Subject: Spraying robot for garage walls

We fit out underground garages and can no longer find enough painters for the walls and columns. We want a self-driving, battery-powered robot that sprays water-based putty and emulsion paint on walls up to 2.4 m high. We expect to take 100 a year. It should be a middle-priced machine: cost counts, but so does a full shift without a breakdown.

Other trades share the floor, so no cable or hose may trail behind it. It has to find its way from our building drawings, without lines on the floor, and stop for people. The protective functions must reach PL d of ISO 13849.

On the way to the job it passes door openings 1.2 m wide and pipes at 2.2 m, and it rides in a goods lift 1.9 m deep. Where it works, the ceiling is at 2.9 m or higher. It climbs 15 % ramps with a full load and crosses sills of 25 mm. It should travel at 0.4 m/s or faster. Without paint it may weigh 1,000 kg.

One fill is 130 L, and our putty weighs 1.6 kg a litre. The coating supplier asks for airless spraying at 20 MPa. Allow for 2 kg of hose pull and recoil at the gun. A charge must last four hours of work, and charging may take another four. The air is full of mist and dust and the floors get hosed, so we need IP53 and a 48 V system. Our people must be able to clean the paint strainer with the hopper still full.

The maker will be a sheet-metal and welding shop with some turning and milling. There is no money for press dies or injection moulds, and two fitters assemble each machine.

The designer's answer:

**What the garage asks of it**

With 900 kg of machine and 130 × 1.6 = 208 kg of putty, the robot weighs 1,108 kg, or 10.9 kN. That is 2.72 kN a wheel on average. Four cases size it:

- Ramp: 15 % takes 1.61 kN of drive, plus about 2 % rolling resistance.
- Sill: a 250 mm wheel at a 25 mm edge needs 2.72 kN × 75 mm = 204 N m about that edge.
- Side scrub: 2.0 kN at the floor, three quarters of the wheel's load.
- Height: the gun must reach 2.4 m, yet the machine must pass under 2.2 m.

**Getting to 2.4 m from under a 2.2 m pipe**

| Choice | Options | Decision |
|---|---|---|
| Lift | One fixed mast; stage and carriage | With the gun level at 2.4 m, the upper carriage block ends at 2.32 m. A fixed rail that high will not pass the pipes. A moving stage wins. |
| Lift drive | A drive for each stage; one belt | One belt moves both and saves a second motor. |
| Wheels | Two driven, with castors; four steered and driven | With castors it must turn out and back for every lane. Four steered wheels step sideways. |
| Paint | Pump on board; hose from a fixed pump | A trailing hose is ruled out. |

The robot faces the wall, runs the gun down a lane and steps sideways. The head is in front, the battery low in the middle, and the hopper at the rear above its pump, so paint flows down to the inlet.

**One belt, two stages**

Stage and carriage each travel 1,000 mm on size 20 rails. The geared motor rides on the stage and turns a 30-tooth pulley. One belt run is clamped to the mast and the other to the carriage, which therefore moves twice as far as the stage. The level gun covers 0.54 to 2.54 m.

The stage uprights are aluminium, 50 mm deep. At full height, 20 N at the gun bends them by about 0.1 mm. The suspension gives about 2 mm there, so it governs steadiness.

Limit switches trip 3 mm past the range. Rubber buffers meet 17 mm later, which is 68 ms at 250 mm/s.

**Wheels that step sideways**

Each module hangs on two 30 mm guide shafts with ±15 mm of spring travel. The side scrub puts 1.0 kN on each shaft. At the bush's lower edge, 375 mm above the floor, that is 375 N m, or 141 MPa in the shaft. The eight springs have 59 N/mm each, so a full hopper lowers the machine by 2,040 / (8 × 59) = 4 mm on average, and more at the rear.

A slewing ring with 76 teeth carries the fork, and a 19-tooth pinion turns it. The wheel's gear lies inside a hollow spindle, which keeps the motor end 185 mm from the wheel's centre. The wheel cable rises through the ring and takes up ±135° of steering in three free turns.

| Axis | Needed | Available |
|---|---|---|
| Wheel, on the ramp | 50 + 7 = 57 N m | 70 N m rated, 160 peak |
| Steering, standing | 0.75 × 2.72 kN × 28 mm = 57 N m, with 28 mm as the estimated mean radius of the tread's contact | 65 N m rated, 160 peak |
| Lift | 9.81 × (35 + 2 × 16) = 657 N, on estimated masses | 1,170 N rated, 2,600 peak |
| Swivel | 20 N × 0.25 m = 5 N m | 20 N m; gear bears 43 |
| Tilt | 3.3 kg × 9.81 × 0.13 m = 4 N m | 20 N m; gear bears 43 |

At the sill, a wheel's own 160 N m leaves 44 N m to be pushed. That is 440 N from the wheel behind, or 55 N m at its axle.

**Paint that can always get out**

The hopper holds 130 L with about 60 mm of freeboard. A baffle breaks the wave when the robot stops sideways. A plug valve under the outlet shuts off the full hopper, so the strainer's screen can be drawn out through the far door.

The pump needs 4 L/min × 20 MPa = 1.33 kW of hydraulic power and has a 2.2 kW motor. Gun, main filter and return hose are rated for 25 MPa. A dump valve opens when power fails and lets the hose pressure back into the hopper. No valve stands in the return line after it.

**What the main pieces are made of**

At 100 a year, laser, brake and welding jigs carry most of the work. The wheel needs one casting pattern and one simple rubber mould, and the stage uprights one extrusion die.

| Pieces | Material | Process | What it asks of the shape |
|---|---|---|---|
| Chassis, upper frame, mast, forks, suspension plates | S235 | Sawn tube and laser-cut plate, welded | Seats for bushes, slewing rings and rails machined after welding |
| Panels, doors, lid | DC01, mostly 1.5 mm | Laser, brake | Corner reliefs, simple folds |
| Hopper | Stainless 304, mostly 2 mm | Laser, brake, TIG | One folded trough, flat ends |
| Stage uprights | 6063-T6 | Extrusion, milled | Machining stock on two faces |
| Stage and carriage plates | 6061-T6 | Laser, faced | Flat seats, dowels in the stage |
| Spindle, drive cap | C45 | Turned; the cap's spline broached | Fits in one chucking |
| Wheel | Ductile iron, natural rubber | Sand-cast and turned; rubber pressed on | Plain ring, antistatic tread |
| Pinion | 16MnCr5 | Hobbed, case-hardened | Ground bore |
| Guide shafts | Hardened shaft steel | Cut, hard-chromed | Plain bar, tapped ends |
| Swivel cap | ASA | Printed | Prints upside down |
| Flat seals | Foam | Laser-cut | Strips and frames |

Motors, drives, slewing rings, rails, belt, pump, gun, valves, battery and sensors are bought.

**Power, leads and people**

The battery holds 48 V × 200 Ah = 9.6 kWh. At an average of 1.9 kW that lasts 5.1 hours. Charging at 60 A takes 3.3 hours plus the final taper.

Drives, power parts and controls each have a sealed box behind a door. Leads cross the cabinet before and behind the battery, which leaves its way out free. Head cables and paint hose run in a cable chain over the stage. The lift motor's conduit hangs in a loop beside it.

Two laser scanners at opposite corners and three stop buttons act on one safety relay. It opens the contactors, removes drive torque and shuts the gun. Cameras and range sensors find the walls.

**Building it and getting back in**

1. Weld the chassis, raise the four wheel modules into it, then fit floor, battery tracks and pump.
2. Bolt on the upper frame and front shell, then lower in the finished lift. Its brace is tightened last, so it strains neither mast nor frame.
3. Fit head, hopper, electrical boxes, deck and rear panel.
4. Roll in the battery from the far side and hang the side panels.

For service, the far side panel comes off and the battery rolls out onto a trolley.

**Verdicts**

| Target | Result |
|---|---|
| Walls to 2.4 m | Met from 0.54 m up: the level gun reaches 2.54 m. Below that it tilts down; finish to be tested |
| 2.9 m ceiling | Met by the rigid parts: 2.71 m at full lift, gun upright. The paint hose arches to about 2.8 m there, to be tested |
| 1.2 m door | Missed: it fits, at 1.05 m, or 1.06 m while steering, but it stops at the door: the scanners' travel field reaches 600 mm on all sides and so asks for 1.05 + 2 × 0.6 = 2.25 m. Before release it needs a narrower field here, allowed only at a crawl; reach and speed are to be worked out, then driving through tested |
| 2.2 m pipes | Met: 1.92 m at the aerial, lift down |
| 1.9 m lift | Missed: it fits, at 1.65 m, gun level, but the travel field stops it here too, as it asks for 1.65 + 0.6 = 2.25 m. The narrower field must also end less than 1.9 − 1.65 = 0.25 m ahead of the gun; driving in is to be tested with it |
| 1,000 kg empty | Designed to a limit of 900 kg; to be weighed |
| 15 % ramp; 25 mm sill | Missed at the ramp's foot: torque suffices, but the travel field ends 0.69 + 0.6 = 1.29 m ahead of the front axle. There a ramp without a transition is 1.29 × 0.15 = 0.19 m high, and the scan plane lies at 0.172 m, so the robot stops. The lift's narrower field clears it, at (0.69 + 0.25) × 0.15 = 0.14 m, and is needed here too; driving on is to be tested with it. Grip on ramp and sill to be tested |
| 0.4 m/s | Met: 0.5 m/s |
| 130 L | Met |
| 20 MPa | Met at the pump, which has no more to give. The hose's loss with putty is to be worked out; if the supplier means 20 MPa at the gun, the pump must be a stronger one |
| 2 kg at the gun | Met: see the axis table |
| Four hours' work, four hours' charge | 5.1 h and 3.3 h by calculation; to be tested |
| 48 V | Met |
| No cable or hose behind it | Met: battery, hopper and pump are on board |
| Strainer cleaned with hopper full | Met: shut-off valve above it |
| IP53, navigation | To be tested |
| PL d | Not shown: to be worked out for each protective function from its structure and its parts' failure data, then validated |
| Stops for people | Not shown: the travel field leaves 0.6 m at 0.5 m/s. The stopping distance, fully loaded down a 15 % ramp, is to be worked out, then measured |
| A full shift without a breakdown | To be tested in mist and dust |
| Two fitters | To be tried on the first machine; they need a hoist for the finished lift |
| 100 a year without press dies or injection moulds | Met |
| Middle price | Not costed |

I accept these weak spots, except the first, which must change before release, and the second, which stays open:

- The lift hangs on one belt with no fall arrest, so nobody may stand under the head. Stage and carriage each need a catch that holds them if the belt breaks; its force on rails and uprights is to be worked out, and its weight takes some of the lift motor's reserve.
- There is no bumper; people depend on the scanners. If the stopping distance proves longer than their field, the field must grow or the speed drop.
- The rails have no bellows. Hard chrome, scrapers and flush cover strips face the mist.
- Below 0.54 m the gun sprays at a slant, and the finish there needs a trial.
- The hopper's rim is 1.43 m above the floor, which is high for lifting a full pail. So each robot comes with a separate transfer pump, which fills the hopper from pails on the floor while the robot stands; it is one more thing to buy and clean.

The model still lacks the narrower scanner field, the catches on stage and carriage, and the transfer pump.

design.py (build123d, millimetres) builds the pieces and their assembly, and ends with product, the parts list, where each made piece names the folder of its shop programs. Its other words: bodies: what moves as one, the first standing still; joins: how the copies of a body hold; joints: a tree, each at 0 in the pose drawn; stops: copies that meet at the end of a range; loops: pins that close a linkage; couples: gears, screws, belts and cables; rolls: how it runs on the floor; springs: their two ends; cables: drawn only; order: each copy with the way it comes from, and how far; show: about six seconds of the product at work; along: threaded on before the wire is fixed; carries: the load of its use; yearly: how many are made in a year; spec: the ratings, loads, sizes and flows of such a product; drives: what moves each axis; tools: tool points with their payload; tolerances: datums, sizes and fits that matter, by piece. Part 1 of 6:

FILE: design.py
"""Self-driving airless sprayer for garage walls up to 2.4 m. The head is at -x;"near" is the -y side."""
import math
from collections import defaultdict, namedtuple
from functools import cache

from build123d import *

# ---------------------------------------------------------------- cabinet
LENGTH, HALF_W = 1150, 510
SKIRT_Z, DECK_Z, TOP_Z, STEP_X = 400, 1245, 1435, 436
FRONT_SEAM, REAR_SEAM, SEAM = 63, 992, 1
SKIN, DECK_T = 1.5, 2
WELL_X, WELL_Y, WELL_LAP = 393, 270, 18  # the open well that holds the mast
DOOR_FRONT, DOOR_MID, DOOR_REAR, CORNER_DOOR_X = 107, 524, 941, 1047
DOOR_Z, DOOR_H, DOOR_GAP = 807, 714, 1
DOOR_DEEP, DOOR_LIP, CORNER_HINGE_Y, DOOR_OPEN, CORNER_DOOR_OPEN = 15, 13, 388, 180, 174
SILL_T, SILL_LEG, SILL_DEEP, MULLION_X = 3, 25, 22, (500, 542)
SEAL_T, SEAL_W = 6, 18  # foam strip, pressed to 4
MEETING_SEAL, SEAL_FOOT, SEAL_BULB, SEAL_SWEEP = (3, 9), (8, 2.5), 5, 0.4  # between the doors; the rubber profile at their edges
HINGE_PITCH, HINGE_L, HINGE_R, LEAF_W, LEAF_SCREW = 508, 45, 7.5, 22.5, 14
LATCH_OFF, LATCH_W, LATCH_H, LATCH_T = 40, 32, 108, 8
LATCH_BARREL, LATCH_SCREW, CAM_L, CAM_W, CAM_T, CAM_SQUARE = 22, 40, 36, 18, 3, 8
LID_X, LID_Y, LID_Z, LID_CHAMFER, HANDLE_X, HANDLE_PITCH = (595, 1140), 360, 1249, 25, 784, 56
LID_OPEN, LID_RIB, REAR_HANDLE_AT = 75, 20, (-60, 1330)
# The strut's arm falls from 78 with the lid shut to 44 with it open, so its friction holds the lid wherever it is let go
STRUT_X, STRUT_FOOT, STRUT_HEAD, STRUT_EYE, STRUT_STROKE, LUG_T = 1104, (100, 1268), (335, 1325), 12, 90, 8
LID_HINGE_X, HINGE_RELIEF = (680, STRUT_X + LUG_T / 2), 14  # the rear hinge lies on the lid's rib; a hole in the rail clears its screw
CHEEK_X = (458, 565)
TOWER_X, TOWER_RISER_X, TOWER_GUARD_X, TOWER_Y = (390, 590), 497, 408, 120
TOWER_Z, TOWER_LEDGE_Z, TOWER_GUARD_Z = 1765, 1605, 1690
CAMERA_AT, CAMERA_SIZE, CAMERA_SCREW = (508, 1568), (68, 46, 30), 24
BEACON_AT, BEACON_D, BEACON_H = (440, -45), 60, 122
AERIAL_AT, AERIAL_L, AERIAL_LEAN = (470, -95), 316, 5
RANGER_Y, RANGER_Z, RANGER_EYE, RANGER_SCREW = 420, 917, 20, 20
SCREEN_Z, SCREEN, SCREEN_CUT, STOP_Y, STOP_HOLE = 1060, (220, 160), (184, 130), 250, 22.5
SWITCH_Z, SWITCH_HOLE, SWITCH_SCREW, FAN_Z, VENT_Z, FAN, FAN_PITCH = 800, 50, 34, 620, 870, 120, 105
GROMMET_D, GROMMET_AT = 60, ((220, 600), (340, 540))  # cable ways in the well's walls; the far wall has only the first
# Each lead's place in its grommet, and its diameter
STEERING_WAY, CONDUIT_WAY, LIMIT_WAYS = (0, -12, 8), (-12, 4, 12), ((10, 10, 4), (10, 18, 4))
SWIVEL_WAY, HEAD_WAY, HOSE_WAY = (0, -13, 7), (0, -1, 8), (0, 13, 13)
WHEEL_LEAD, SWITCH_LEAD, SCANNER_LEAD = 9, 4, 6  # through the wheel pads

# ---------------------------------------------------------------- chassis and upper frame
CHASSIS_Z, BEAM_H, BEAM_W, BEAM_WALL = 360, 80, 40, 4
AXLE_X, TRACK_Y = (220, 960), 340
BAY, BEAM_Y, INNER_Y = 142, 480, 142  # cross beams from each steering axis; long beams from the middle
PAD_X, PAD_IN, PAD_OUT, PAD_T, PAD_PORT, PAD_SPOT = 145, 65, 124, 10, 30, 1
FOOT_AT, FOOT_W, FOOT_T = (110, 95), 50, 8
MAST_PAD, MAST_BOLT_X = (100, 380, 15), (130, 340)
FLOOR_T, FLOOR_GAP, FLOOR_SEAM_H, FLOOR_SCREW_Y = 3, 4, 7, 230
TUBE, TUBE_WALL, POST_Y, BOX_RAIL_Z = 40, 3, 345, (720, 1110)
SIDE_Y = HALF_W - SKIN - TUBE / 2
FRONT_X, REAR_X, MID_X = SKIN + TUBE / 2, LENGTH - SKIN - TUBE / 2, STEP_X - SKIN - TUBE / 2
LOW_Z, WAIST_Z, HIGH_Z = SKIRT_Z + TUBE / 2, DECK_Z - DECK_T - TUBE / 2, TOP_Z - SKIN - TUBE / 2
RAIL_END, SEAM_SCREW = 3.5, 8
STEP_SCREW_Z = 1278
SIDE_SCREW_X, TOP_SCREW_X, DECK_SCREW_X = (150, 520, 890), (150, 370), (480, 790, 1100)
LUG_PAD, LUG_SCREW_PITCH = (17, 70), 48
FRONT_SCREW_Z, REAR_SCREW_Z, REAR_SCREW_Y = (600, 917, 1234), (600, 1000), (-420, 0, 420)
HOOD_W, HOOD_D, HOOD_T, SCANNER_Z, SCANNER_H = 74, 62, 4, 235, 87  # the scan plane lies 172 above the floor, 10 under the lowered stage
SCANNER_AT, SCANNER_SCREW = (32, 40), (22, 24)
REAR_HOOD_X = sum(AXLE_X)  # as far from its wheel as the front one, outside the circle that the steered motor sweeps
# Each hood's lip, and its screws into the side rail and the cross rail
HOODS = {"Scanner hood": (27, ((20, HALF_W - 2 - SIDE_Y), (20, HOOD_W - 14))), "Rear scanner hood": (57, ((46, 26), (46, 54)))}

# ---------------------------------------------------------------- wheel module (u: along the axle, toward the motor)
WHEEL_D, LEG_R, LEG_TOP_W, MOTOR_CAP_D, MOTOR_END = 250, 90, 164, 90, 185
TREAD_W, CORE_D, HUB_D, CORE_U = 80, 210, 160, (-45, 41)
BEARING_D, BEARING_OD, BEARING_W, BEARING_U = 90, 125, 23, (-30, 4)  # tapered roller bearings 32918
CONE_SEAT, CUP_SEAT = BEARING_D - 0.02, BEARING_OD - 0.04  # g6 on the standing spindle and P7 in the turning wheel
SHOULDER_D, LIP_D, LIP_W = 117, 100, 12  # lip seal 100 x 125 x 12
FLANGE_D, FLANGE_U, SPINDLE_BORE, GEAR_FACE_U, GEAR_PILOT, GEAR_BEARING = 140, 43, 80, -15, 50, (47, 12)
LEG_U, LEG_T, SPINDLE_PCD, GEAR_PCD, CAP_PCD = 55, 15, 118, 66, 144
RETAINER_D, RETAINER_T, SHIM_T, CAP_T, CAP_HUB_D, CAP_HUB_U = 104, 6, 1, 8, 45, -80
SPLINES, SPLINE, SPLINE_PLAY, SPLINE_FLOAT, HUB_COVER = 6, (21, 25, 5), 0.1, 3, (32, 7)  # ISO 14 spline 6 x 21 x 25
DOWEL, DOWEL_IN_RING, DOWEL_FIT, LEAD_IN = (8, 20), 9, 0.02, 0.5
SHAFT_20, SHAFT_14 = (20, 6, 12.8), (14, 5, 9.3)  # shaft, DIN 6885 key, keyway's floor from the axis
FORK_Z, FORK_T, FORK_R, FORK_PCD = 258, 13, 110, 190
SEAT_PLATE, FORK_BOSS_D = 15, 156  # the slewing ring's two seats are faced from this plate after welding
MODULE, RING_TEETH, PINION_TEETH, RING_W, PINION_W, BACKLASH = 3, 76, 19, 32, 30, 0.3
PINION_Y = MODULE * (RING_TEETH + PINION_TEETH) / 2
RACE_D, RING_BORE, RING_PCD, STEER_PILOT, STEER_PCD, STEER_W = 164, 110, 136, 40, 52, 60
PLATE_Z, PLATE_T, PLATE_X, PLATE_Y, TONGUE_W, TONGUE_END = 316, 14, 118, 85, 72, 175
PIN_D, PIN_L, PIN_R, STOP_BORE, STOP_W, STOP_TIP, HOME_AT = 25, 70, 38, 106, 24, 24, (60, -72)
PINION_GUARD_Y, PINION_GUARD_END, PINION_GUARD_SCREW_Y = (115, 174), 42, (132, 153)
CABLE_SLOT, STOP_WASHER, SHAFT_WASHER, PINION_WASHER = 22, (11, 40, 4), (6.6, 26, 3), (5.5, 22, 3)
GUIDE_X, GUIDE_D, GUIDE_SEAT, BUMP = 85, 30, 4, 15
BOSS_D, BOSS_H, BOSS_BORE, BUSH_PLAY = 42, 30, GUIDE_D - 0.03, 0.08  # R7 for the shaft
COIL_R, COIL_TURNS, COIL_Z, COIL_PITCH = 38, 3, 480, 13  # the wheel cable's free coil over the steering axis
BUSH_D, BUSH_L, BUSH_FLANGE, BUSH_FLANGE_T, BUSH_PCD = 45, 123, 74, 10, 60  # plain bush of the size LMF30L
WIPER_D, WIPER_W = 38, 5  # rod wiper 30 x 38 x 5
SPRING_D, SPRING_WIRE, SPRING_COILS, SPRING_FREE = 66, 8, 3.5, 86  # 59 N/mm; 4 longer with an empty hopper
RING_Z, PLATE_TOP = FORK_Z + FORK_T, PLATE_Z + PLATE_T
BUSH_END = PLATE_TOP + BOSS_H + BUMP
GUIDE_L, SPRING_L, BUSH_Z = GUIDE_SEAT + BOSS_H + BUSH_L + 2 * BUMP, SKIRT_Z - PLATE_TOP, SKIRT_Z + PAD_T - PAD_SPOT

# ---------------------------------------------------------------- lift
LIFT_RANGE = (-190, 810)  # the carriage goes twice as far
TRIP, OVERTRAVEL, BUFFER = 3, 20, (20, 10)  # past the range: the limit switches, then the buffers, 68 ms on at full speed
MAST_X, MAST_D, MAST_TOP, MAST_CAP_T = 103, 120, 1705, 8
MAST_W, MAST_WALL, RAIL_X, RAIL_Y, MAST_CAP_X, STRIP_W, STRIP_SHOULDER = 60, 5, 95, 90, 74, 30, 2
TIE_X, MID_TIE_Z, TIE_H, TIE_T, LIMIT_DROP, STOP_LUG = 115, 750, 110, 12, 28, (49, 56)
TIE_NOTCH = (100, 25)  # across and deep: the gearbox stays 9 clear with the lower buffers pressed flat
LIMIT_Y, BUFFER_X, BUFFER_Y, CLIP_Y, CONDUIT_Y, CONDUIT_D = 35, 59, 17, -125, -143, CONDUIT_WAY[2]
LOOP_X, LOOP_CLIP_Z, CLIP_TAB_W, CLIP_TAB_END = 185, 1385, 36, 15  # the conduit's loop hangs from a clip on the saddle arm's tab
BASE_T, BASE_Y, BRACE_T, BRACE_Z, BRACE_LEG, BRACE_SCREW_Y = 12, 160, 5, 1196, 46, (-90, -30, 30, 90)
SHELF_T, BRACE_LAP, BRACE_HOLE, BRACE_WASHER = 10, (285, 325), 12, (6.6, 22, 2)  # the brace floats 3 each way until it is tightened
RAIL_W, RAIL_H, RAIL_PITCH, RAIL_SEAT = 20, 17.5, 60, 9  # size 20 profile rail
RAIL_COVER = (13, 0.3)  # the strip that lies flush over its screws
BLOCK_W, BLOCK_L, BLOCK_H, BLOCK_HOLES, BLOCK_THREAD = 44, 77.5, 30, (32, 36), 6  # HGH20CA block
MAST_RAIL, STAGE_RAIL = (240, 1460), (385, 1290)  # lower end and length
STAGE_D, STAGE_Z, STAGE_CAP_T = 50, (380, 1676), 4
STAGE_W, STAGE_FACE, STAGE_WEB, STAGE_BLOCK_Z, SPACER_L = 56, 10, 5, (510, 825), 66
STAGE_STOCK, STAGE_DOWEL_Z = 2, (-1, 10)  # milled off each face of the extrusion; the dowels, from the pulleys
CARRIAGE_STOP_T, CARRIAGE_BUFFER_X, END_SCREWS = 8, -41, (STAGE_D - STAGE_FACE, 28)
CROSS_T, MOTOR_PLATE_Z, MOTOR_PLATE_Y, IDLER_PLATE_H = 12, (1495, 1548, 1568, 1650), 125, 67
PULLEY_Z, PULLEY_X, PULLEY_W, PULLEY_TEETH, PULLEY_R, PULLEY_RIM = (415, 1595), 4, 38, 30, 37.5, 41.5
BELT_W, BELT_T, BELT_PITCH, LIFT_PILOT, LIFT_PCD, LIFT_MOTOR_L = 30, 3, 8, 60, 76, 288  # belt 2600-8M-30
IDLER_D, IDLER_OD, IDLER_W, IDLER_COLLAR, TAKE_UP = 20, 42, 12, 44, 8  # ball bearings 6004
CLAMP_Z, CLAMP_H, CLAMP_T, CLAMP_PLATE, CLAMP_HOLES = (695, 1315), 60, 15, (50, 8), (40, 40)
BELT_GUARD_Y, BELT_GUARD_SLOT, BELT_GUARD_LIP, GUARD_POST, GUARD_POST_Y, GUARD_POST_Z = 60, 37, 25, 60, 50, (390, 1635)
CARRIAGE_T, CARRIAGE_TOP, CARRIAGE_Y, CARRIAGE_BLOCK_Z = 15, 1025, 115, (640, 800)
CHAIN_X, CHAIN_Z, CHAIN_PITCH, CHAIN_H, ARCH_LINKS = 238, 1655, 62, 50, 6
CHAIN_Y, CHAIN_W, CHAIN_SIDE, CHAIN_BAR, LEG_LINKS, CHAIN_END_T, CHAIN_PIN = -206, 80, 7, 4, (13, 16), 10, 18
CHAIN_R = CHAIN_PITCH / 2 / math.sin(math.pi / 2 / ARCH_LINKS)
ROLLER_D, ROLLER_FLANGE, ROLLER_ANGLES, ARM_T, ARM_Z, ARM_X, LINK_H = 36, 52, (45, 90, 135), 8, (1500, 1570), (160, 220), 44
SADDLE_R = CHAIN_R * math.cos(math.pi / 2 / ARCH_LINKS) - LINK_H / 2 - ROLLER_D / 2
CHAIN_ARM_T, CHAIN_ARM_Y, CHAIN_ARM_H, CHAIN_END_RISE = 4, -146, 50, 6
CARRIAGE_X, SPACER_T = -BLOCK_H - CARRIAGE_T, RAIL_X - BLOCK_H - STAGE_D
BELT_X, BELT_RUN = PULLEY_X + PULLEY_W / 2, PULLEY_R + BELT_T
STAGE_ENDS = STAGE_Z[0] + LIFT_RANGE[0], STAGE_Z[0] + IDLER_PLATE_H + LIFT_RANGE[1]  # the idler plate's edges at the ends of the range
LIMIT_Z = STAGE_ENDS[0] - TRIP, STAGE_ENDS[1] + TRIP
TIE_Z = LIMIT_Z[0] + LIMIT_DROP, MID_TIE_Z, LIMIT_Z[1] + LIMIT_DROP
MAST_Z, STOP_LUG_Z = (STAGE_ENDS[0] - OVERTRAVEL - BUFFER[1], MAST_TOP), STAGE_ENDS[1] + OVERTRAVEL + BUFFER[1]
CARRIAGE_Z = STAGE_Z[0] + BUFFER[1] + OVERTRAVEL - LIFT_RANGE[0], CARRIAGE_TOP
CHAIN_END_Z = [CHAIN_Z - links * CHAIN_PITCH + CHAIN_END_RISE for links in LEG_LINKS]

# ---------------------------------------------------------------- head
SWIVEL_X, HEAD_ARM_Z, HEAD_ARM_T, POST_T, POST_H, HEAD_CAP_D, HEAD_CAP_Z = -178, 1005, 20, 20, 110, 90, (996, 1075)
POST_W, NECK_W, RING_OD = 90, 50, 82
DRIVE_PILOT, DRIVE_D, DRIVE_PCD, DRIVE_OUT, DRIVE_BACK = 62, 80, 71, 31, 46  # size 17 strain-wave actuator
OUT_D, OUT_PCD, OUT_SPIGOT, OUT_BORE = 50, 36, 20, 12
HOUSING_AT, HOUSING, HOUSING_LEAN = (-150, 922), 130, 11
HOUSING_Z, HOUSING_WALL, HOUSING_FLOOR, HOUSING_ROOF, COVER_T, COVER_SCREW = (-40, 36), 5, 12, 22, 3, 58.5
TILT_AT, TILT_DOWN, GUN_PLATE = (-143, 24), 70, 96
TILT_T, GUN_PLATE_T, GUN_W, GUN_SCREW, GLAND_X = 10, 8, 36, (12, 32), (-32, -4)
HEAD_PLUG, HEAD_PLUG_AT, HEAD_PLUG_EARS, HEAD_SEAL = (34, 10, 36), (-23, 27), 46, 1
GUN_INLET, SOLENOID = (30, 34, -42), (36, 34)
GUARD_G, TIP_G, GUARD_END, GUARD_THREAD = 88, 125, 175, 22.2  # along the gun; the guard's thread is 7/8-14
BOARD, BOARD_T, BOARD_HOLES, BOARD_POST = (90, 66), 1.6, (82, 58), 8

# ---------------------------------------------------------------- paint circuit, battery and boxes
HOPPER_X, HOPPER_Y, HOPPER_Z, TROUGH_Y, HOPPER_T = (620, 1080), 320, (850, 1000, 1427), 50, 2  # 130 L with 64 of freeboard
RIM_W, BAFFLE_Z, LID_SEAL, COLLAR_W, COLLAR_GRIP = 30, (1050, 1410), (14, 6.4), 16, 1.5
HOPPER_LUG_X, HOPPER_LUG = (690, 1010), (70, 42, 3)
RETURN_AT, RETURN_Z, RETURN_R = (980, -200), (890, 1390), 25  # its bend screws on inside the rim, and its mouth stays above the paint
PIPE_D, PIPE_BORE, PIPE_THREAD, COUPLING_L = 21.3, 15.8, (1.814, 14), 45  # 1/2 inch schedule 40 with NPT ends
BREATHER_AT, BREATHER_THREAD, BREATHER_BORE, BREATHER_NUT = (850, 200), (25, 1.5, 10), 16, 6  # M25 x 1.5
OUTLET_X, FERRULE_D, FERRULE_BORE, FERRULE_RIM, FERRULE_L, FERRULE_GAP = 830, 38, 35, 50.5, 28, 1.6  # DIN 32676 ferrule
BEAD_D, BEAD = 43.5, (2.6, 1.2)  # its groove for the gasket's bead
VALVE_L, VALVE_PLUG, VALVE_THREAD = 76, 44, (41.9, 2.309, 14)  # G 1 1/4
BARREL_D, BARREL_BORE, BARREL_Y, BARREL_WALL, SUCTION_Z = 64, 56, -40, 8, -68  # the strainer, from its inlet
SUCTION_Y, COCK_Y, COCK_Z, TRANSMITTER_X = -75, 138, -143, 80
SIEVE_D, SIEVE_L, SIEVE_SEAT, BARREL_CAP_D, BARREL_THREAD = 40, 200, 4, 70, (59.6, 2.309, 14)  # its screen, and its cap, G 2
SIEVE_Y = BARREL_Y + BARREL_WALL - SIEVE_SEAT
BARREL_END = SIEVE_Y + SIEVE_L - SIEVE_SEAT + BARREL_THREAD[2]
DRAIN_D, DRAIN_AT, DRAIN_HOLE, SPOUT_DROP = 22, (865, 215), 34, 35
PUMP_X, PUMP_FEET, MOUNT_H, DRIP_TRAY = 960, (190, 284), 30, (250, 328, 20)
FILTER_X = 1060
BATTERY_X, BATTERY, TRAY_T, TRAY_H, TRAY_PLAY = 600, (360, 620, 235), 3, 80, 3
BATTERY_PLUGS, PLUG_Z = {"charge plus": -150, "plus": -105, "minus": -60, "charge minus": 100, "data": 140}, 165
TRACK, TRACK_X, TRACK_ROLLER, TRACK_PITCH = (40, 622, 40), 120, 28, 48  # its rollers stand 6 above the frame's lower rail
TRACK_Z = SKIRT_Z + FLOOR_T + TRAY_T
KEEPER, KEEPER_SCREW, FUSE_Z = (290, 96, 6), (100, 74), (74, 28)
BOX_X, BOX, BOX_MOUNT_X, BOX_MOUNT_H, BOX_PLATE_T, BOX_POST = (315, 735, 290), (350, 450), 150, 15, 6, 90  # drives, power, controls
SINK, SINK_BASE, SINK_FINS, SINK_SCREWS = (240, 300, 40), 5, 12, (200, 260)
BOX_SEAL, BOX_LID_H, PORTS, PORT_PITCH, PORT_D, PORT_ROWS, EAR_T = 4, 14, 12, 22, 13, (26, 48, 70), 4.5
ENTRY, ENTRY_WINDOW, ENTRY_SCREWS, SOCKET_H = (300, 74, 10), (270, 62), 286, 2.5
TERMINAL_Y, TERMINAL_H, DRIVE_PITCH, DRIVE_ROWS = -150, 32, 50, (118, -100)
FEED_H, FEED_OFF, CAN_H, CAN_OFF, CAN_LOOP = 73, 10, 59, 9, 38  # the sockets in a servo drive's ends, and the loop between two
BOX_H = SKIN + BOX_PLATE_T + BOX_POST - BOX_SEAL
# Width, height and depth of the electrical units
UNITS = {"Servo drive": (32, 110, 75), "Pump drive": (100, 120, 70), "Navigation computer": (150, 105, 55),
         "Motion controller": (100, 90, 50), "Safety relay": (68, 100, 80), "Speed monitor": (45, 100, 80), "Radio": (40, 80, 30),
         "Control fuses": (44, 80, 30),
         "DC converter": (60, 100, 40), "Contactor": (52, 52, 65), "Main fuse": (34, 52, 35), "Charge fuse": (34, 52, 35),
         "Precharge resistor": (24, 50, 25), "Standby fuses": (80, 60, 50), "Bus fuses": (90, 60, 75), "Drive fuses": (290, 40, 30)}
# Where they sit in the power box and in the control box, with 48 or more between sockets that face each other
POWER_UNITS = (("Standby fuses", -113, -130), ("Contactor", -121, -10), ("Contactor", -121, 106), ("Precharge resistor", -30, 10),
               ("Bus fuses", 10, 130), ("DC converter", 10, -90), ("Pump drive", 105, -40))
CONTROLS = (("Navigation computer", -70, 125), ("Motion controller", 110, 125), ("Safety relay", -121, -30), ("Speed monitor", -62, -30),
            ("Control fuses", 86, -30), ("Radio", 133, -30))
CONTROL_BOARD_AT = (11, -50)

# ---------------------------------------------------------------- threads
PITCH = {3: 0.5, 4: 0.7, 5: 0.8, 6: 1, 8: 1.25, 10: 1.5, 12: 1.75}
CLEAR = {3: 3.4, 4: 4.5, 5: 5.5, 6: 6.6, 8: 9, 10: 11, 12: 13.5}
CAP_HEAD = {3: (5.5, 2.5), 4: (7, 3), 5: (8.5, 4), 6: (10, 5), 8: (13, 6), 10: (16, 8), 12: (18, 10)}  # head, key
BUTTON_HEAD = {4: (7.6, 2.2, 2.5), 5: (9.5, 2.75, 3), 6: (10.5, 3.3, 4)}  # head, height, key
# On what turns or shakes, or too short to stay tight by their stretch
LOCKED = ("Button screw M5x8", "Cap screw M5x16", "Cap screw M5x20", "Cap screw M5x25", "Cap screw M5x30", "Cap screw M6x16", "Cap screw M6x20",
          "Cap screw M6x25", "Cap screw M6x30", "Cap screw M8x25", "Cap screw M8x30", "Cap screw M10x20", "Countersunk screw M5x16",
          "Countersunk screw M12x30", "Set screw M6x6")
SUNK_HEAD, SUNK_KEY = 2.24, {5: 3, 12: 8}
RIVET_NUT, RIVET_HEAD = {6: (9.1, 14, 5), 8: (11.1, 16, 6)}, 1.5  # hole, length as set, where the thread begins; its countersunk head
# Bought parts that screw in by a stud: diameter, pitch, length
STUDS = {"Proximity switch": (12, 1, 25), "Limit switch": (12, 1, 63), "Buffer": (6, 1, 8), "Pump mount": (8, 1.25, 20),
         "Box mount": (6, 1, 16), "Box post": (6, 1, 15), "Board post": (3, 0.5, 5), "Cable gland": (12, 1.5, 8),
         "Guard post": (6, 1, 10), "Strut pin": (6, 1, 8), "Roller axle": (8, 1.25, ARM_T)}

X, Y, Z = Vector(1, 0, 0), Vector(0, 1, 0), Vector(0, 0, 1)
ADD, CUT = Mode.ADD, Mode.SUBTRACT
ON_BASE = (Align.CENTER, Align.CENTER, Align.MIN)


# ================================================================ features that many pieces share
def circle_of(pcd, count, z=0.0, first=0.0):
    """Places on a bolt circle."""
    turns = [math.radians(first + 360 * k / count) for k in range(count)]
    return [(pcd / 2 * math.cos(a), pcd / 2 * math.sin(a), z) for a in turns]


def corners_of(size, z=0.0, centre=(0, 0)):
    """Places at the corners of a rectangle."""
    return [(centre[0] + i * size[0] / 2, centre[1] + j * size[1] / 2, z) for i in (-1, 1) for j in (-1, 1)]


def about(middle, size):
    return middle - size / 2, middle + size / 2


def block(x, y, z, mode=ADD):
    """A box between three pairs of coordinates."""
    with Locations(tuple(sum(span) / 2 for span in (x, y, z))):
        Box(*(abs(b - a) for a, b in (x, y, z)), mode=mode)


def rod(d, start, way, length, mode=ADD):
    """A round boss, or with CUT a hole."""
    with Locations(Plane(start, z_dir=way)):
        Cylinder(d / 2, length, align=ON_BASE, mode=mode)


def outline(points, r=0, plane=Plane.XY):
    """A polygon with rounded corners; a third number in a point is that corner's own radius."""
    face = Face(Wire.make_polygon([p[:2] for p in points]))
    for point in points:
        if radius := point[2] if len(point) > 2 else r:
            face = face.fillet_2d(radius, [face.vertices().sort_by_distance((*point[:2], 0))[0]])
    return plane * (face if face.normal_at().Z > 0 else -face)


def rectangle(u, v, r=0, plane=Plane.XY):
    return outline([(u[0], v[0]), (u[1], v[0]), (u[1], v[1]), (u[0], v[1])], r, plane)


def lathe(points):
    """A turned body about Z from (diameter, z) points."""
    revolve(outline([(d / 2, z) for d, z in points], plane=Plane.XZ), Axis.Z)


def strip(points, t, plane=Plane.XY, r=None):
    """The section of folded sheet: the points trace one face, the metal lies to their left."""
    r, points = r or t, [Vector(p) for p in points]
    lefts = [Z.cross(b - a).normalized() for a, b in zip(points, points[1:])]
    this, other = [], []
    for point, a, b in zip(points, lefts[:1] + lefts, lefts + lefts[-1:]):
        turn, moved = a.cross(b).Z, point + (a + b) * (t / (1 + a.dot(b)))
        radii = (0, 0) if abs(turn) < 1e-9 else (r + t, r) if turn > 0 else (r, r + t)
        this.append((point.X, point.Y, radii[0]))
        other.append((moved.X, moved.Y, radii[1]))
    return outline(this + other[::-1], plane=plane)


def flange(start, end, out, up, height, t):
    """A square fold at the sheet's edge from start to end (on its outer face), with an inner radius of t."""
    start, end = Vector(start), Vector(end)
    plane = Plane(start, x_dir=out, z_dir=out.cross(up))
    extrude(plane * fold(height, t), amount=(end - start).length, dir=end - start)


def fold(height, t):
    """The section of a flange."""
    r, s = 2 * t, math.sqrt(0.5)
    return Face(Wire([Edge.make_three_point_arc((0, 0), (r * s, r - r * s), (r, r)), Edge.make_line((r, r), (r, height)),
                      Edge.make_line((r, height), (t, height)), Edge.make_line((t, height), (t, r)),
                      Edge.make_three_point_arc((t, r), (t * s, r - t * s), (0, t)), Edge.make_line((0, t), (0, 0))]))


def pan(width, height, depth, t, sides=(X, -X, Y, -Y)):
    """A sheet on z = 0 whose edges are folded up, with a relief at each corner."""
    half = Vector(width / 2 - 2 * t, height / 2 - 2 * t)
    block((-half.X, half.X), (-half.Y, half.Y), (0, t))
    for out in sides:
        along = Z.cross(out)
        middle, reach = out * abs(half.dot(out)), along * abs(half.dot(along))
        flange(middle - reach, middle + reach, out, Z, depth, t)


def channel(width, length, depth, t):
    """A sheet on z = 0, folded up at both sides; it runs along y."""
    extrude(strip([(-width / 2, depth), (-width / 2, 0), (width / 2, 0), (width / 2, depth)], t, Plane.XZ), amount=length / 2, both=True)


def channel_end(width, depth, t):
    """The outline of the plate that is welded on to shut it."""
    return outline([(-width / 2, depth, 0), (-width / 2, 0), (width / 2, 0), (width / 2, depth, 0)], 2 * t)


def lead_in(d, mouth, way):
    """The chamfer at a bore's mouth."""
    with Locations(Plane(mouth, z_dir=way)):
        Cone(d / 2 + LEAD_IN, d / 2, LEAD_IN, align=ON_BASE, mode=CUT)


def spline_reach(play=0.0):
    """To the flat of a tooth, whose corners lie on the spline's outer diameter."""
    return SPLINE[1] / 2 - 0.3 + 2 * play


def spline(z, play=0.0, mode=ADD):
    """The wheel's straight-sided spline; with play and CUT, its hub."""
    rod(SPLINE[0] + 2 * play, (0, 0, z[0]), Z, z[1] - z[0], mode)
    with Locations((0, 0, z[0])), PolarLocations(spline_reach(play) / 2, SPLINES):
        Box(spline_reach(play), SPLINE[2] + play, z[1] - z[0], align=ON_BASE, mode=mode)


def gear_outline(teeth):
    """Involute teeth, 20 degrees, one of them on +x. The fillets that the hob leaves in the roots are left off"""
    pitch_r = MODULE * teeth / 2
    base_r, tip_r, root_r = pitch_r * math.cos(math.radians(20)), pitch_r + MODULE, pitch_r - 1.25 * MODULE
    involute = lambda r: math.tan(a := math.acos(min(base_r / r, 1))) - a
    half = lambda r: (math.pi * MODULE - BACKLASH) / (4 * pitch_r) + involute(pitch_r) - involute(r)
    polar = lambda r, a: (r * math.cos(a), r * math.sin(a))
    low, step, edges = max(base_r, root_r), 2 * math.pi / teeth, []
    for a in (k * step for k in range(teeth)):
        for side in (-1, 1):
            edges.append(Edge.make_three_point_arc(*(polar(r, a + side * half(r)) for r in (low, pitch_r, tip_r))))
            if low > root_r:
                edges.append(Edge.make_line(*(polar(r, a + side * half(low)) for r in (root_r, low))))
        edges.append(Edge.make_three_point_arc(*(polar(tip_r, a + k * half(tip_r)) for k in (-1, 0, 1))))
        edges.append(Edge.make_three_point_arc(*(polar(root_r, a + k) for k in (half(low), step / 2, step - half(low)))))
    return Face(Wire(edges))


def keyed_bore(shaft, z):
    d, key, floor = shaft
    rod(d, (0, 0, z[0]), Z, z[1] - z[0], CUT)
    block((0, floor), about(0, key), z, CUT)


def keyed_shaft(shaft, z, key_z):
    d, key, floor = shaft
    rod(d, (0, 0, z[0]), Z, z[1] - z[0])
    block((0, floor - 0.3), about(0, key), key_z)


# A hole series: each screw of the layout leaves its clearance hole in what it holds and its thread in what holds it.
Drilling = namedtuple("Drilling", "kind at way d depth pitch")
HOLES = defaultdict(dict)


def screw_holes(name, through=0, bought=False):
    """Cuts the piece's hole series. Threads along z go through that thickness; blind ones get their core hole."""
    sizes = defaultdict(list)
    for hole in HOLES[name].values():
        depth = through if through and hole.kind == "thread" and abs(hole.way.Z) > 0.99 else hole.depth
        sizes[hole.kind, hole.d, depth, hole.pitch].append(Plane(hole.at, z_dir=hole.way))
    for (kind, d, depth, pitch), planes in sizes.items():
        with Locations(*planes):
            if kind == "countersink":
                Cone(d / 2, d / 2 - depth, depth, align=ON_BASE, mode=CUT)
            else:
                Cylinder(d / 2, depth, align=ON_BASE, mode=CUT)
            if kind == "thread" and not bought:
                Cylinder((d - pitch) / 2, depth + 2 * pitch, align=ON_BASE, mode=CUT)


def flat(name, face, t):
    """A plate of that outline with its hole series."""
    with BuildPart() as plate:
        extrude(face, amount=t)
        screw_holes(name, through=t)
    return plate.part


def box_tube(name, length, width, height, wall):
    """A cut length of hollow section along x, with its hole series."""
    with BuildPart() as tube:
        with BuildSketch(Plane.YZ):
            RectangleRounded(width, height, 2 * wall)
            RectangleRounded(width - 2 * wall, height - 2 * wall, wall, mode=CUT)
        extrude(amount=length / 2, both=True)
        screw_holes(name)
    return tube.part


def ring(bore, outside, width):
    with BuildPart() as part:
        lathe([(bore, 0), (outside, 0), (outside, width), (bore, width)])
    return part.part


# ================================================================ chassis and upper frame
CROSS_X = [x + side * BAY for x in AXLE_X for side in (-1, 1)]
# Each tube runs between these two coordinates
SPANS = {"Long beam": (CROSS_X[0] - BEAM_W / 2, CROSS_X[3] + BEAM_W / 2),
         "Cross beam": about(0, 2 * BEAM_Y - BEAM_W), "Rear beam": about(0, 2 * BEAM_Y - BEAM_W),
         "Front beam": (-BEAM_Y + BEAM_W / 2, -INNER_Y - BEAM_W / 2),
         "Mast beam": (CROSS_X[0] - BEAM_W / 2, CROSS_X[1] - BEAM_W / 2),
         "Battery beam": (CROSS_X[1] + BEAM_W / 2, CROSS_X[2] - BEAM_W / 2),
         "Pump beam": (CROSS_X[2] + BEAM_W / 2, CROSS_X[3] - BEAM_W / 2),
         "Lower rail": (RAIL_END, LENGTH - RAIL_END), "Waist rail": (FRONT_SEAM + TUBE / 2, LENGTH - RAIL_END),
         "Top rail": (RAIL_END, STEP_X - RAIL_END), "Box rail": (FRONT_X + TUBE / 2, REAR_X - TUBE / 2),
         "Hopper rail": (FRONT_X + TUBE / 2, REAR_X - TUBE / 2),
         "Front post": (LOW_Z + TUBE / 2, HIGH_Z - TUBE / 2), "Inner post": (LOW_Z + TUBE / 2, HIGH_Z - TUBE / 2),
         "Door post": (LOW_Z + TUBE / 2, WAIST_Z - TUBE / 2), "Rear post": (LOW_Z + TUBE / 2, WAIST_Z - TUBE / 2),
         "Step post": (WAIST_Z + TUBE / 2, HIGH_Z - TUBE / 2), "Front stub": (-SIDE_Y + TUBE / 2, -WELL_Y - 5),
         "Rear rail": about(0, 2 * SIDE_Y - TUBE), "Brace rail": about(0, 2 * SIDE_Y - TUBE),
         "Step rail": about(0, 2 * SIDE_Y - TUBE)}


def beam(name):
    return box_tube(name, SPANS[name][1] - SPANS[name][0], BEAM_W, BEAM_H, BEAM_WALL)


def frame_tube(name):
    return box_tube(name, SPANS[name][1] - SPANS[name][0], TUBE, TUBE, TUBE_WALL)


@cache
def make_long_beam():
    return beam("Long beam")


@cache
def make_cross_beam():
    return beam("Cross beam")


@cache
def make_rear_beam():
    return beam("Rear beam")


@cache
def make_front_beam():
    return beam("Front beam")


@cache
def make_mast_beam():
    return beam("Mast beam")


@cache
def make_battery_beam():
    return beam("Battery beam")


@cache
def make_pump_beam():
    return beam("Pump beam")


@cache
def make_lower_rail():
    return frame_tube("Lower rail")


@cache
def make_waist_rail():
    return frame_tube("Waist rail")


@cache
def make_top_rail():
    return frame_tube("Top rail")


@cache
def make_box_rail():
    return frame_tube("Box rail")


@cache
def make_hopper_rail():
    return frame_tube("Hopper rail")


@cache
def make_front_post():
    return frame_tube("Front post")


@cache
def make_inner_post():
    return frame_tube("Inner post")


@cache
def make_door_post():
    return frame_tube("Door post")


@cache
def make_rear_post():
    return frame_tube("Rear post")


@cache
def make_step_post():
    return frame_tube("Step post")


@cache
def make_front_stub():
    return frame_tube("Front stub")


@cache
def make_rear_rail():
    return frame_tube("Rear rail")


@cache
def make_brace_rail():
    return frame_tube("Brace rail")


@cache
def make_step_rail():
    return frame_tube("Step rail")


PAD_PORTS = [(0, 0), HOME_AT, (-HOME_AT[0], HOME_AT[1])]  # for the leads of wheel, home switch and scanner


def pad_outline():
    return rectangle((-PAD_X, PAD_X), (-PAD_OUT, PAD_IN), 8)


@cache
def make_wheel_pad():
    """Both seats of the bushes are faced in one plane after welding."""
    with BuildPart() as pad:
        with BuildSketch():
            add(pad_outline())
            with GridLocations(2 * GUIDE_X, 0, 2, 1):
                Circle(BUSH_D / 2 + 0.25, mode=CUT)  # the bushes are set to the shafts before they are tightened
            with Locations(*PAD_PORTS):
                Circle(PAD_PORT / 2, mode=CUT)
        extrude(amount=PAD_T)
        for x in (-GUIDE_X, GUIDE_X):
            rod(BUSH_FLANGE + 2, (x, 0, PAD_T), -Z, PAD_SPOT, CUT)
        screw_holes("Wheel pad", through=PAD_T)
    return pad.part


@cache
def make_mast_pad():
    return flat("Mast pad", rectangle(MAST_PAD[:2], about(0, BEAM_W - 4), 4), MAST_PAD[2])


@cache
def make_frame_foot():
    reach = SIDE_Y - TUBE / 2 - TRACK_Y - FOOT_AT[1]
    return flat("Frame foot", outline([(-FOOT_W / 2, -reach, 0), (FOOT_W / 2, -reach, 0), (FOOT_W / 2, 18), (-FOOT_W / 2, 18)], 8), FOOT_T)


# The room inside the lower rails and outside the well, which floor, strips and wheel pads fill
ROOM_X, ROOM_Y = (FRONT_X + TUBE / 2, WELL_X + SKIN, REAR_X - TUBE / 2), (WELL_Y + SKIN, SIDE_Y - TUBE / 2)
FLOOR_Y = ROOM_Y[0] + FLOOR_GAP, ROOM_Y[1] - FLOOR_GAP


def floor_outline():
    front, rear, pad_y = AXLE_X[0] + PAD_X + FLOOR_GAP, AXLE_X[1] - PAD_X - FLOOR_GAP, TRACK_Y - PAD_IN - FLOOR_GAP
    far = [(ROOM_X[1] + FLOOR_GAP, FLOOR_Y[0]), (front, FLOOR_Y[0]), (front, FLOOR_Y[1]), (rear, FLOOR_Y[1]), (rear, pad_y), (ROOM_X[2] - FLOOR_GAP, pad_y)]
    return outline(far + [(x, -y) for x, y in far[::-1]], 3)


def floor_strip_outline():
    return rectangle((ROOM_X[0] + FLOOR_GAP, AXLE_X[0] - PAD_X - FLOOR_GAP), about(0, FLOOR_Y[1] - FLOOR_Y[0]), 3)


@cache
def make_floor_strip():
    """Shuts the floor ahead of a front wheel pad."""
    return flat("Floor strip", floor_strip_outline(), FLOOR_T)


@cache
def make_floor_seam():
    """A bead of sealant round floor, strips and wheel pads. The beads in the panels' joints are left off"""
    (front, well, rear), (inner, outer), stub = ROOM_X, ROOM_Y, -SPANS["Front stub"][1]
    far = [(well, inner), (2 * SKIN, inner), (2 * SKIN, stub), (front, stub), (front, outer), (rear, outer)]
    with BuildPart() as seam:
        with BuildSketch():
            add(outline(far + [(x, -y) for x, y in far[::-1]]))
            add(floor_outline(), mode=CUT)
            for at in MODULES.values():
                add(at * pad_outline(), mode=CUT)
            for side in SIDES:
                add(Pos(0, side * sum(FLOOR_Y) / 2) * floor_strip_outline(), mode=CUT)
        extrude(amount=FLOOR_SEAM_H)
    return seam.part


@cache
def make_floor():
    with BuildPart() as floor:
        with BuildSketch():
            add(floor_outline())
            with Locations(*[(AXLE_X[1], side * (TRACK_Y - PINION_Y)) for side in (-1, 1)]):
                RectangleRounded(STEER_W + 8, STEER_W + 8, 5, mode=CUT)  # the rear steering motors rise through it
            with Locations(DRAIN_AT):
                Circle(DRAIN_HOLE / 2, mode=CUT)
        extrude(amount=FLOOR_T)
        screw_holes("Floor")
    return floor.part


def scanner_hood(name):
    """Hangs under a corner of the frame; x points inward from the cabinet's end."""
    height, r, (lip, spots) = SKIRT_Z - SCANNER_Z, 2 * HOOD_T, HOODS[name]
    with BuildPart() as hood:
        block((0, HOOD_T), (r, HOOD_W), (r, height - r))
        flange((0, r, height - r), (0, HOOD_W, height - r), Z, X, lip, HOOD_T)
        flange((0, r, r), (0, HOOD_W, r), -Z, X, HOOD_D, HOOD_T)
        flange((0, r, r), (0, r, height - r), -Y, X, HOOD_D, HOOD_T)
        rod(12, (*SCANNER_AT, 0), Z, HOOD_T, CUT)
        for spot in spots:
            rod(9, (*spot, 0), Z, HOOD_T, CUT)  # lets the driver through
        screw_holes(name)
    return hood.part


@cache
def make_scanner_hood():
    return scanner_hood("Scanner hood")


@cache
def make_rear_scanner_hood():
    return scanner_hood("Rear scanner hood")


@cache
def make_scanner():
    with BuildPart() as scanner:
        extrude(rectangle(about(0, 56), about(0, 60), 3), amount=-45)
        lathe([(0, -45), (54, -45), (50, -SCANNER_H + 6), (54, -SCANNER_H + 6), (54, -SCANNER_H), (0, -SCANNER_H)])
        screw_holes("Scanner", bought=True)
    return scanner.part


# ================================================================ wheel module
@cache
def make_tread():
    """Antistatic, so that it earths the frame."""
    half, r = TREAD_W / 2, WHEEL_D / 2
    with BuildPart() as tread:
        with BuildSketch(Plane.XZ):
            with BuildLine():
                crown = ThreePointArc((r - 3, -half + 2), (r, 0), (r - 3, half - 2))
                Polyline(crown @ 1, (r - 6, half), (CORE_D / 2, half), (CORE_D / 2, -half), (r - 6, -half), crown @ 0)
            make_face()
        revolve(axis=Axis.Z)
    return tread.part


@cache
def make_wheel_core():
    (far, near), half = CORE_U, TREAD_W / 2
    seats = BEARING_U[0] + BEARING_W, BEARING_U[1]
    with BuildPart() as core:
        lathe([(BEARING_OD + 2, far), (HUB_D, far), (HUB_D, -half), (CORE_D, -half), (CORE_D, half), (CORE_D - 2, near),
               (BEARING_OD + 2, near), (CUP_SEAT, near - 1), (CUP_SEAT, seats[1]), (SHOULDER_D, seats[1]),
               (SHOULDER_D, seats[0]), (CUP_SEAT, seats[0]), (CUP_SEAT, far + 1)])
        screw_holes("Wheel core")
    return core.part


@cache
def make_spindle():
    """Hollow: the wheel's planetary gear lies inside it."""
    end, shoulder, spigot = BEARING_U[0] + SHIM_T, BEARING_U[1] + BEARING_W, BEARING_D - 0.05
    with BuildPart() as spindle:
        lathe([(GEAR_PILOT, end), (BEARING_D - 2, end), (CONE_SEAT, end + 1), (CONE_SEAT, shoulder), (LIP_D - 2, shoulder),
               (LIP_D, shoulder + 2), (LIP_D, FLANGE_U), (FLANGE_D, FLANGE_U), (FLANGE_D, LEG_U), (spigot, LEG_U),
               (spigot, LEG_U + 7), (spigot - 2, LEG_U + 8), (SPINDLE_BORE + 2, LEG_U + 8), (SPINDLE_BORE, LEG_U + 7),
               (SPINDLE_BORE, GEAR_FACE_U), (GEAR_PILOT + 1, GEAR_FACE_U), (GEAR_PILOT, GEAR_FACE_U - 0.5)])
        screw_holes("Spindle", through=LEG_U - FLANGE_U)
    return spindle.part


@cache
def make_bearing_shim():
    """Chosen from 0.1 to 2 at assembly: it sets the end play of the tapered bearings, whose cones slide on the spindle."""
    with BuildPart() as shim:
        with BuildSketch():
            Circle(BEARING_D / 2 - 2)
            Circle(GEAR_PILOT / 2, mode=CUT)
        extrude(amount=SHIM_T)
        screw_holes("Bearing shim")
    return shim.part


@cache
def make_retainer():
    with BuildPart() as retainer:
        with BuildSketch():
            Circle(RETAINER_D / 2)
            Circle(SHAFT_20[0], mode=CUT)
        extrude(amount=RETAINER_T)
        screw_holes("Retainer")
    return retainer.part


@cache
def make_drive_cap():
    """It slides on the gear's greased spline, so it takes only torque from it; its recess clears the retainer's screws by 3."""
    face, spigot, bore, (cover, deep) = CORE_U[0], CUP_SEAT - 0.06, SPLINE[0] + 2 * SPLINE_PLAY, HUB_COVER
    with BuildPart() as cap:
        lathe([(cover + 1, CAP_HUB_U), (CAP_HUB_D - 2, CAP_HUB_U), (CAP_HUB_D, CAP_HUB_U + 1), (CAP_HUB_D, face - CAP_T),
               (HUB_D - 2, face - CAP_T), (HUB_D, face - CAP_T + 1), (HUB_D, face), (spigot, face), (spigot, face + 2),
               (spigot - 1, face + 2.5), (spigot - 10, face + 2.5), (spigot - 10, face), (bore + 2, face), (bore, face - 1),
               (bore, CAP_HUB_U + deep), (cover, CAP_HUB_U + deep), (cover, CAP_HUB_U + 0.5)])
        spline((CAP_HUB_U + deep, face), SPLINE_PLAY, CUT)
        screw_holes("Drive cap")
    return cap.part


@cache
def make_hub_cover():
    d, deep = HUB_COVER
    with BuildPart() as cover:
        lathe([(0, 0), (d, 0), (d, deep), (d - 4, deep), (d - 4, 2), (0, 2)])
    return cover.part


@cache
def make_bearing_cone():
    """Its wide end lies at z = 0."""
    with BuildPart() as cone:
        lathe([(BEARING_D, 0), (116, 0), (108, BEARING_W - 1), (BEARING_D, BEARING_W - 1)])
    return cone.part


@cache
def make_bearing_cup():
    with BuildPart() as cup:
        lathe([(115.4, 2), (BEARING_OD, 2), (BEARING_OD, BEARING_W), (107.8, BEARING_W)])
    return cup.part


@cache
def make_lip_seal():
    with BuildPart() as seal:
        lathe([(119, 0), (BEARING_OD, 0), (BEARING_OD, LIP_W), (LIP_D + 4, LIP_W), (LIP_D, 6), (LIP_D, 4), (LIP_D + 7, 9), (119, 9)])
    return seal.part


@cache
def make_wheel_gearmotor():
    with BuildPart() as case:
        lathe([(25.4, GEAR_FACE_U - 5), (GEAR_PILOT - 0.04, GEAR_FACE_U - 5), (GEAR_PILOT - 0.04, GEAR_FACE_U), (79, GEAR_FACE_U),
               (79, 80), (88, 80), (88, 88), (85, 88), (85, MOTOR_END - 32), (0, MOTOR_END - 32), (0, 15), (GEAR_BEARING[0] + 0.4, 15),
               (GEAR_BEARING[0] + 0.4, 15 - GEAR_BEARING[1]), (25.4, 15 - GEAR_BEARING[1])])
        block((35, 75), about(0, 40), (95, 130))
        extrude(rectangle((70, 118), about(0, 76), 6, Plane.XY.offset(88)), amount=48)  # terminal box
        screw_holes("Wheel gearmotor", bought=True)
    return case.part


@cache
def make_wheel_brake():
    """The gearmotor's end cap, with brake and encoder."""
    with BuildPart() as cap:
        rod(MOTOR_CAP_D, (0, 0, MOTOR_END - 32), Z, 32)
        fillet(cap.edges().sort_by(Axis.Z)[-1], 6)
    return cap.part


@cache
def make_wheel_shaft():
    shoulder, (collar, width) = CORE_U[0] + SPLINE_FLOAT, GEAR_BEARING
    with BuildPart() as shaft:
        rod(collar, (0, 0, 14.8), -Z, width - 0.4)
        rod(SPLINE[1], (0, 0, shoulder), Z, 14.8 - shoulder)
        spline((CAP_HUB_U + HUB_COVER[1] + SPLINE_FLOAT, shoulder))
    return shaft.part


@cache
def make_fork_top():
    """The ring's seat is faced after welding, round a boss that keeps the plate's thickness."""
    with BuildPart() as top:
        with BuildSketch():
            Circle(FORK_R)
            with Locations((0, -LEG_U + 5)):
                SlotOverall(66, CABLE_SLOT, rotation=90, mode=CUT)
            with Locations((0, PIN_R)):
                Circle(PIN_D / 2 + 0.15, mode=CUT)
        extrude(amount=SEAT_PLATE)
        revolve(rectangle((FORK_BOSS_D / 2, FORK_R + 1), (FORK_T, SEAT_PLATE), plane=Plane.XZ), Axis.Z, mode=CUT)
        screw_holes("Fork top")
    return top.part


@cache
def make_fork_leg():
    top = FORK_Z - WHEEL_D / 2
    with BuildPart() as leg:
        with BuildSketch():
            with BuildLine():
                round_end = ThreePointArc((-LEG_R, 0), (0, -LEG_R), (LEG_R, 0))
                Polyline(round_end @ 1, (LEG_TOP_W / 2, top), (-LEG_TOP_W / 2, top), round_end @ 0)
            make_face()
            Circle(BEARING_D / 2, mode=CUT)
            with Locations((0, top)):
                SlotOverall(64, CABLE_SLOT, rotation=90, mode=CUT)
        extrude(amount=LEG_T)
        lead_in(BEARING_D, (0, 0, 0), Z)
        screw_holes("Fork leg")
    return leg.part


@cache
def make_stop_pin():
    """Bears the steering drive's peak torque."""
    with BuildPart() as pin:
        rod(PIN_D, (0, 0, 0), Z, PIN_L)
    return pin.part

@cache
def make_slewing_gear():
    with BuildPart() as gear:
        extrude(gear_outline(RING_TEETH), amount=RING_W)
        rod(RACE_D + 0.4, (0, 0, 0), Z, RING_W, CUT)
        rod(14, (*HOME_AT, RING_W), -Z, 4, CUT)  # the home switch's mark
        screw_holes("Slewing gear", bought=True)
    return gear.part


@cache
def make_slewing_race():
    with BuildPart() as race:
        lathe([(RING_BORE, 10), (RACE_D, 10), (RACE_D, PLATE_Z - RING_Z), (RING_BORE, PLATE_Z - RING_Z)])
        screw_holes("Slewing race", bought=True)
    return race.part


@cache
def make_pinion():
    with BuildPart() as pinion:
        extrude(gear_outline(PINION_TEETH), amount=PINION_W)
        keyed_bore(SHAFT_14, (0, PINION_W))
    return pinion.part


@cache
def make_pinion_guard():
    """A trough under the pinion, open toward the ring gear."""
    (front, back), x = PINION_GUARD_Y, TONGUE_W / 2 - SKIN
    with BuildPart() as guard:
        block((-x, x), (front, back), (0, SKIN))
        flange((-x, back, 0), (x, back, 0), Y, Z, PINION_GUARD_END, SKIN)
        for side in (-1, 1):
            flange((side * x, front, 0), (side * x, back, 0), X * side, Z, PLATE_TOP - FORK_Z - 1, SKIN)
        screw_holes("Pinion guard")
    return guard.part


@cache
def make_steering_gearmotor():
    with BuildPart() as case:
        lathe([(20.4, -4), (STEER_PILOT - 1, -4), (STEER_PILOT - 0.04, -3.5), (STEER_PILOT - 0.04, 0), (STEER_W, 0), (STEER_W, 50), (0, 50), (0, 25), (20.4, 25)])
        extrude(rectangle(about(0, STEER_W), about(0, STEER_W), 6, Plane.XY.offset(50)), amount=110)
        rod(54, (0, 0, 160), Z, 24)  # encoder
        rod(20, (0, 0, 184), Z, 14)  # keyed plug
        screw_holes("Steering gearmotor", bought=True)
    return case.part


@cache
def make_steering_shaft():
    shoulder = RING_Z + RING_W - PLATE_TOP
    with BuildPart() as shaft:
        rod(20, (0, 0, shoulder), Z, 24.8 - shoulder)
        keyed_shaft(SHAFT_14, (shoulder - PINION_W + 1, shoulder), (shoulder - PINION_W + 3, shoulder - 3))
        screw_holes("Steering shaft", bought=True)
    return shaft.part


@cache
def make_suspension_plate():
    """Its underside, the ring's seat, is faced after welding."""
    near = [(-PLATE_X + 40, -PLATE_Y), (-PLATE_X, -30), (-PLATE_X, 30), (-TONGUE_W / 2, PLATE_Y + 20), (-TONGUE_W / 2, TONGUE_END)]
    with BuildPart() as plate:
        with BuildSketch():
            add(outline(near + [(-x, y) for x, y in near[::-1]], 10))
            Circle(STOP_BORE / 2, mode=CUT)
            add(rectangle(about(0, STOP_W), (-STOP_BORE / 2 - 5, -STOP_TIP), 2))  # the stop pin meets it at 140 degrees
            with Locations((0, PINION_Y)):
                Circle(STEER_PILOT / 2, mode=CUT)
        extrude(amount=PLATE_T)
        for x in (-GUIDE_X, GUIDE_X):
            rod(BOSS_BORE, (x, 0, PLATE_T), -Z, GUIDE_SEAT, CUT)
        lead_in(STEER_PILOT, (0, PINION_Y, PLATE_T), -Z)
        screw_holes("Suspension plate", through=PLATE_T)
    return plate.part


@cache
def make_shaft_boss():
    """Welded on the plate and bored with it: the shaft stands 34 deep, and 340 N m of tilt press on its seat with 59 MPa."""
    with BuildPart() as boss:
        lathe([(BOSS_BORE, 0), (BOSS_D, 0), (BOSS_D, BOSS_H), (BOSS_BORE, BOSS_H)])
        lead_in(BOSS_BORE, (0, 0, BOSS_H), -Z)
    return boss.part


@cache
def make_dowel():
    d, length = DOWEL
    with BuildPart() as dowel:
        rod(d, (0, 0, 0), Z, length)
        chamfer(dowel.edges().filter_by(GeomType.CIRCLE), LEAD_IN)
    return dowel.part


@cache
def make_guide_shaft():
    with BuildPart() as shaft:
        rod(GUIDE_D, (0, 0, 0), Z, GUIDE_L)
        chamfer(shaft.edges().filter_by(GeomType.CIRCLE), 1)
        screw_holes("Guide shaft")
    return shaft.part


@cache
def make_guide_bush():
    """Its flange lies on z = 0."""
    low = BUSH_END - BUSH_Z
    with BuildPart() as bush:
        rod(BUSH_D, (0, 0, low), Z, BUSH_L)
        rod(BUSH_FLANGE, (0, 0, 0), Z, BUSH_FLANGE_T)
        rod(GUIDE_D + BUSH_PLAY, (0, 0, low), Z, BUSH_L, CUT)
        rod(WIPER_D, (0, 0, low), Z, WIPER_W, CUT)
        screw_holes("Guide bush", bought=True)
    return bush.part


@cache
def make_shaft_wiper():
    """Its lip, on z = 0, keeps paint and wheel splash out of the bush."""
    with BuildPart() as wiper:
        lathe([(GUIDE_D, 0), (WIPER_D, 0), (WIPER_D, WIPER_W), (GUIDE_D + 4, WIPER_W), (GUIDE_D + 4, 2), (GUIDE_D, 1)])
    return wiper.part


@cache
def make_suspension_spring():
    return ring(SPRING_D - 2 * SPRING_WIRE, SPRING_D, SPRING_L)


@cache
def make_stop_washer():
    return ring(*STOP_WASHER)


@cache
def make_shaft_washer():
    return ring(*SHAFT_WASHER)


@cache
def make_pinion_washer():
    return ring(*PINION_WASHER)


# ================================================================ mast, stage and carriage
@cache
def make_mast_upright():
    return box_tube("Mast upright", MAST_Z[1] - MAST_Z[0], MAST_W, MAST_D, MAST_WALL)


@cache
def make_rail_strip():
    """Welded on the upright. The rail's seat, on x = 0, and its shoulder are milled after welding, on both uprights in one set-up."""
    back, half = RAIL_X - MAST_X, STRIP_W / 2
    with BuildPart() as strip_:
        extrude(outline([(back, -half), (STRIP_SHOULDER, -half), (STRIP_SHOULDER, -RAIL_W / 2), (0, -RAIL_W / 2), (0, half), (back, half)]),
                amount=MAST_RAIL[1])
        screw_holes("Rail strip")
    return strip_.part


@cache
def make_stop_lug():
    """Carries the upper buffers; the belt's tension screw passes into its slot."""
    front, width = STOP_LUG
    with BuildPart() as lug:
        with BuildSketch():
            add(outline([(front, -width / 2), (TIE_X, -width / 2, 0), (TIE_X, width / 2, 0), (front, width / 2)], 4))
            with Locations((front, 0)):
                SlotOverall(30, 13, mode=CUT)
        extrude(amount=TIE_T)
        screw_holes("Stop lug", through=TIE_T)
    return lug.part


@cache
def make_mast_tie():
    """The lift's gearbox dips into the top tie's notch."""
    across, deep = TIE_NOTCH
    with BuildPart() as tie:
        with BuildSketch():
            Rectangle(2 * RAIL_Y - MAST_W, TIE_H)
            with Locations((0, TIE_H / 2 - deep + across / 2)):
                Circle(across / 2, mode=CUT)
        extrude(amount=TIE_T)
        screw_holes("Mast tie", through=TIE_T)
    return tie.part


@cache
def make_mast_foot():
    y, tongue = RAIL_Y + MAST_W / 2, BUFFER_Y + BUFFER[0]
    near = [(MAST_X + MAST_D + 8, -y), (RAIL_X, -y), (RAIL_X, -tongue), (STAGE_D - 5, -tongue)]
    with BuildPart() as foot:
        extrude(outline(near + [(x, -y) for x, y in near[::-1]], 5), amount=MAST_CAP_T)
        for side in (-1, 1):
            rod(10, (MAST_X + MAST_D / 2, side * RAIL_Y, 0), Z, MAST_CAP_T, CUT)  # drains the upright
        screw_holes("Mast foot", through=MAST_CAP_T)
    return foot.part


@cache
def make_mast_cap():
    return flat("Mast cap", rectangle((MAST_CAP_X, MAST_X + MAST_D), about(0, MAST_W), 8), MAST_CAP_T)


@cache
def make_mast_base():
    y = RAIL_Y + MAST_W / 2
    near = [(MAST_X + MAST_D, -y, 0), (MAST_PAD[0] + 5, -y, 0), (MAST_PAD[0] + 5, -BASE_Y), (MAST_PAD[1], -BASE_Y)]
    return flat("Mast base", outline(near + [(p[0], -p[1], *p[2:]) for p in near[::-1]], 8), BASE_T)


BRACE_Y = RAIL_Y + MAST_W / 2 - 10


@cache
def make_mast_shelf():
    return flat("Mast shelf", rectangle((MAST_X + MAST_D, BRACE_LAP[1]), about(0, 2 * BRACE_Y)), SHELF_T)
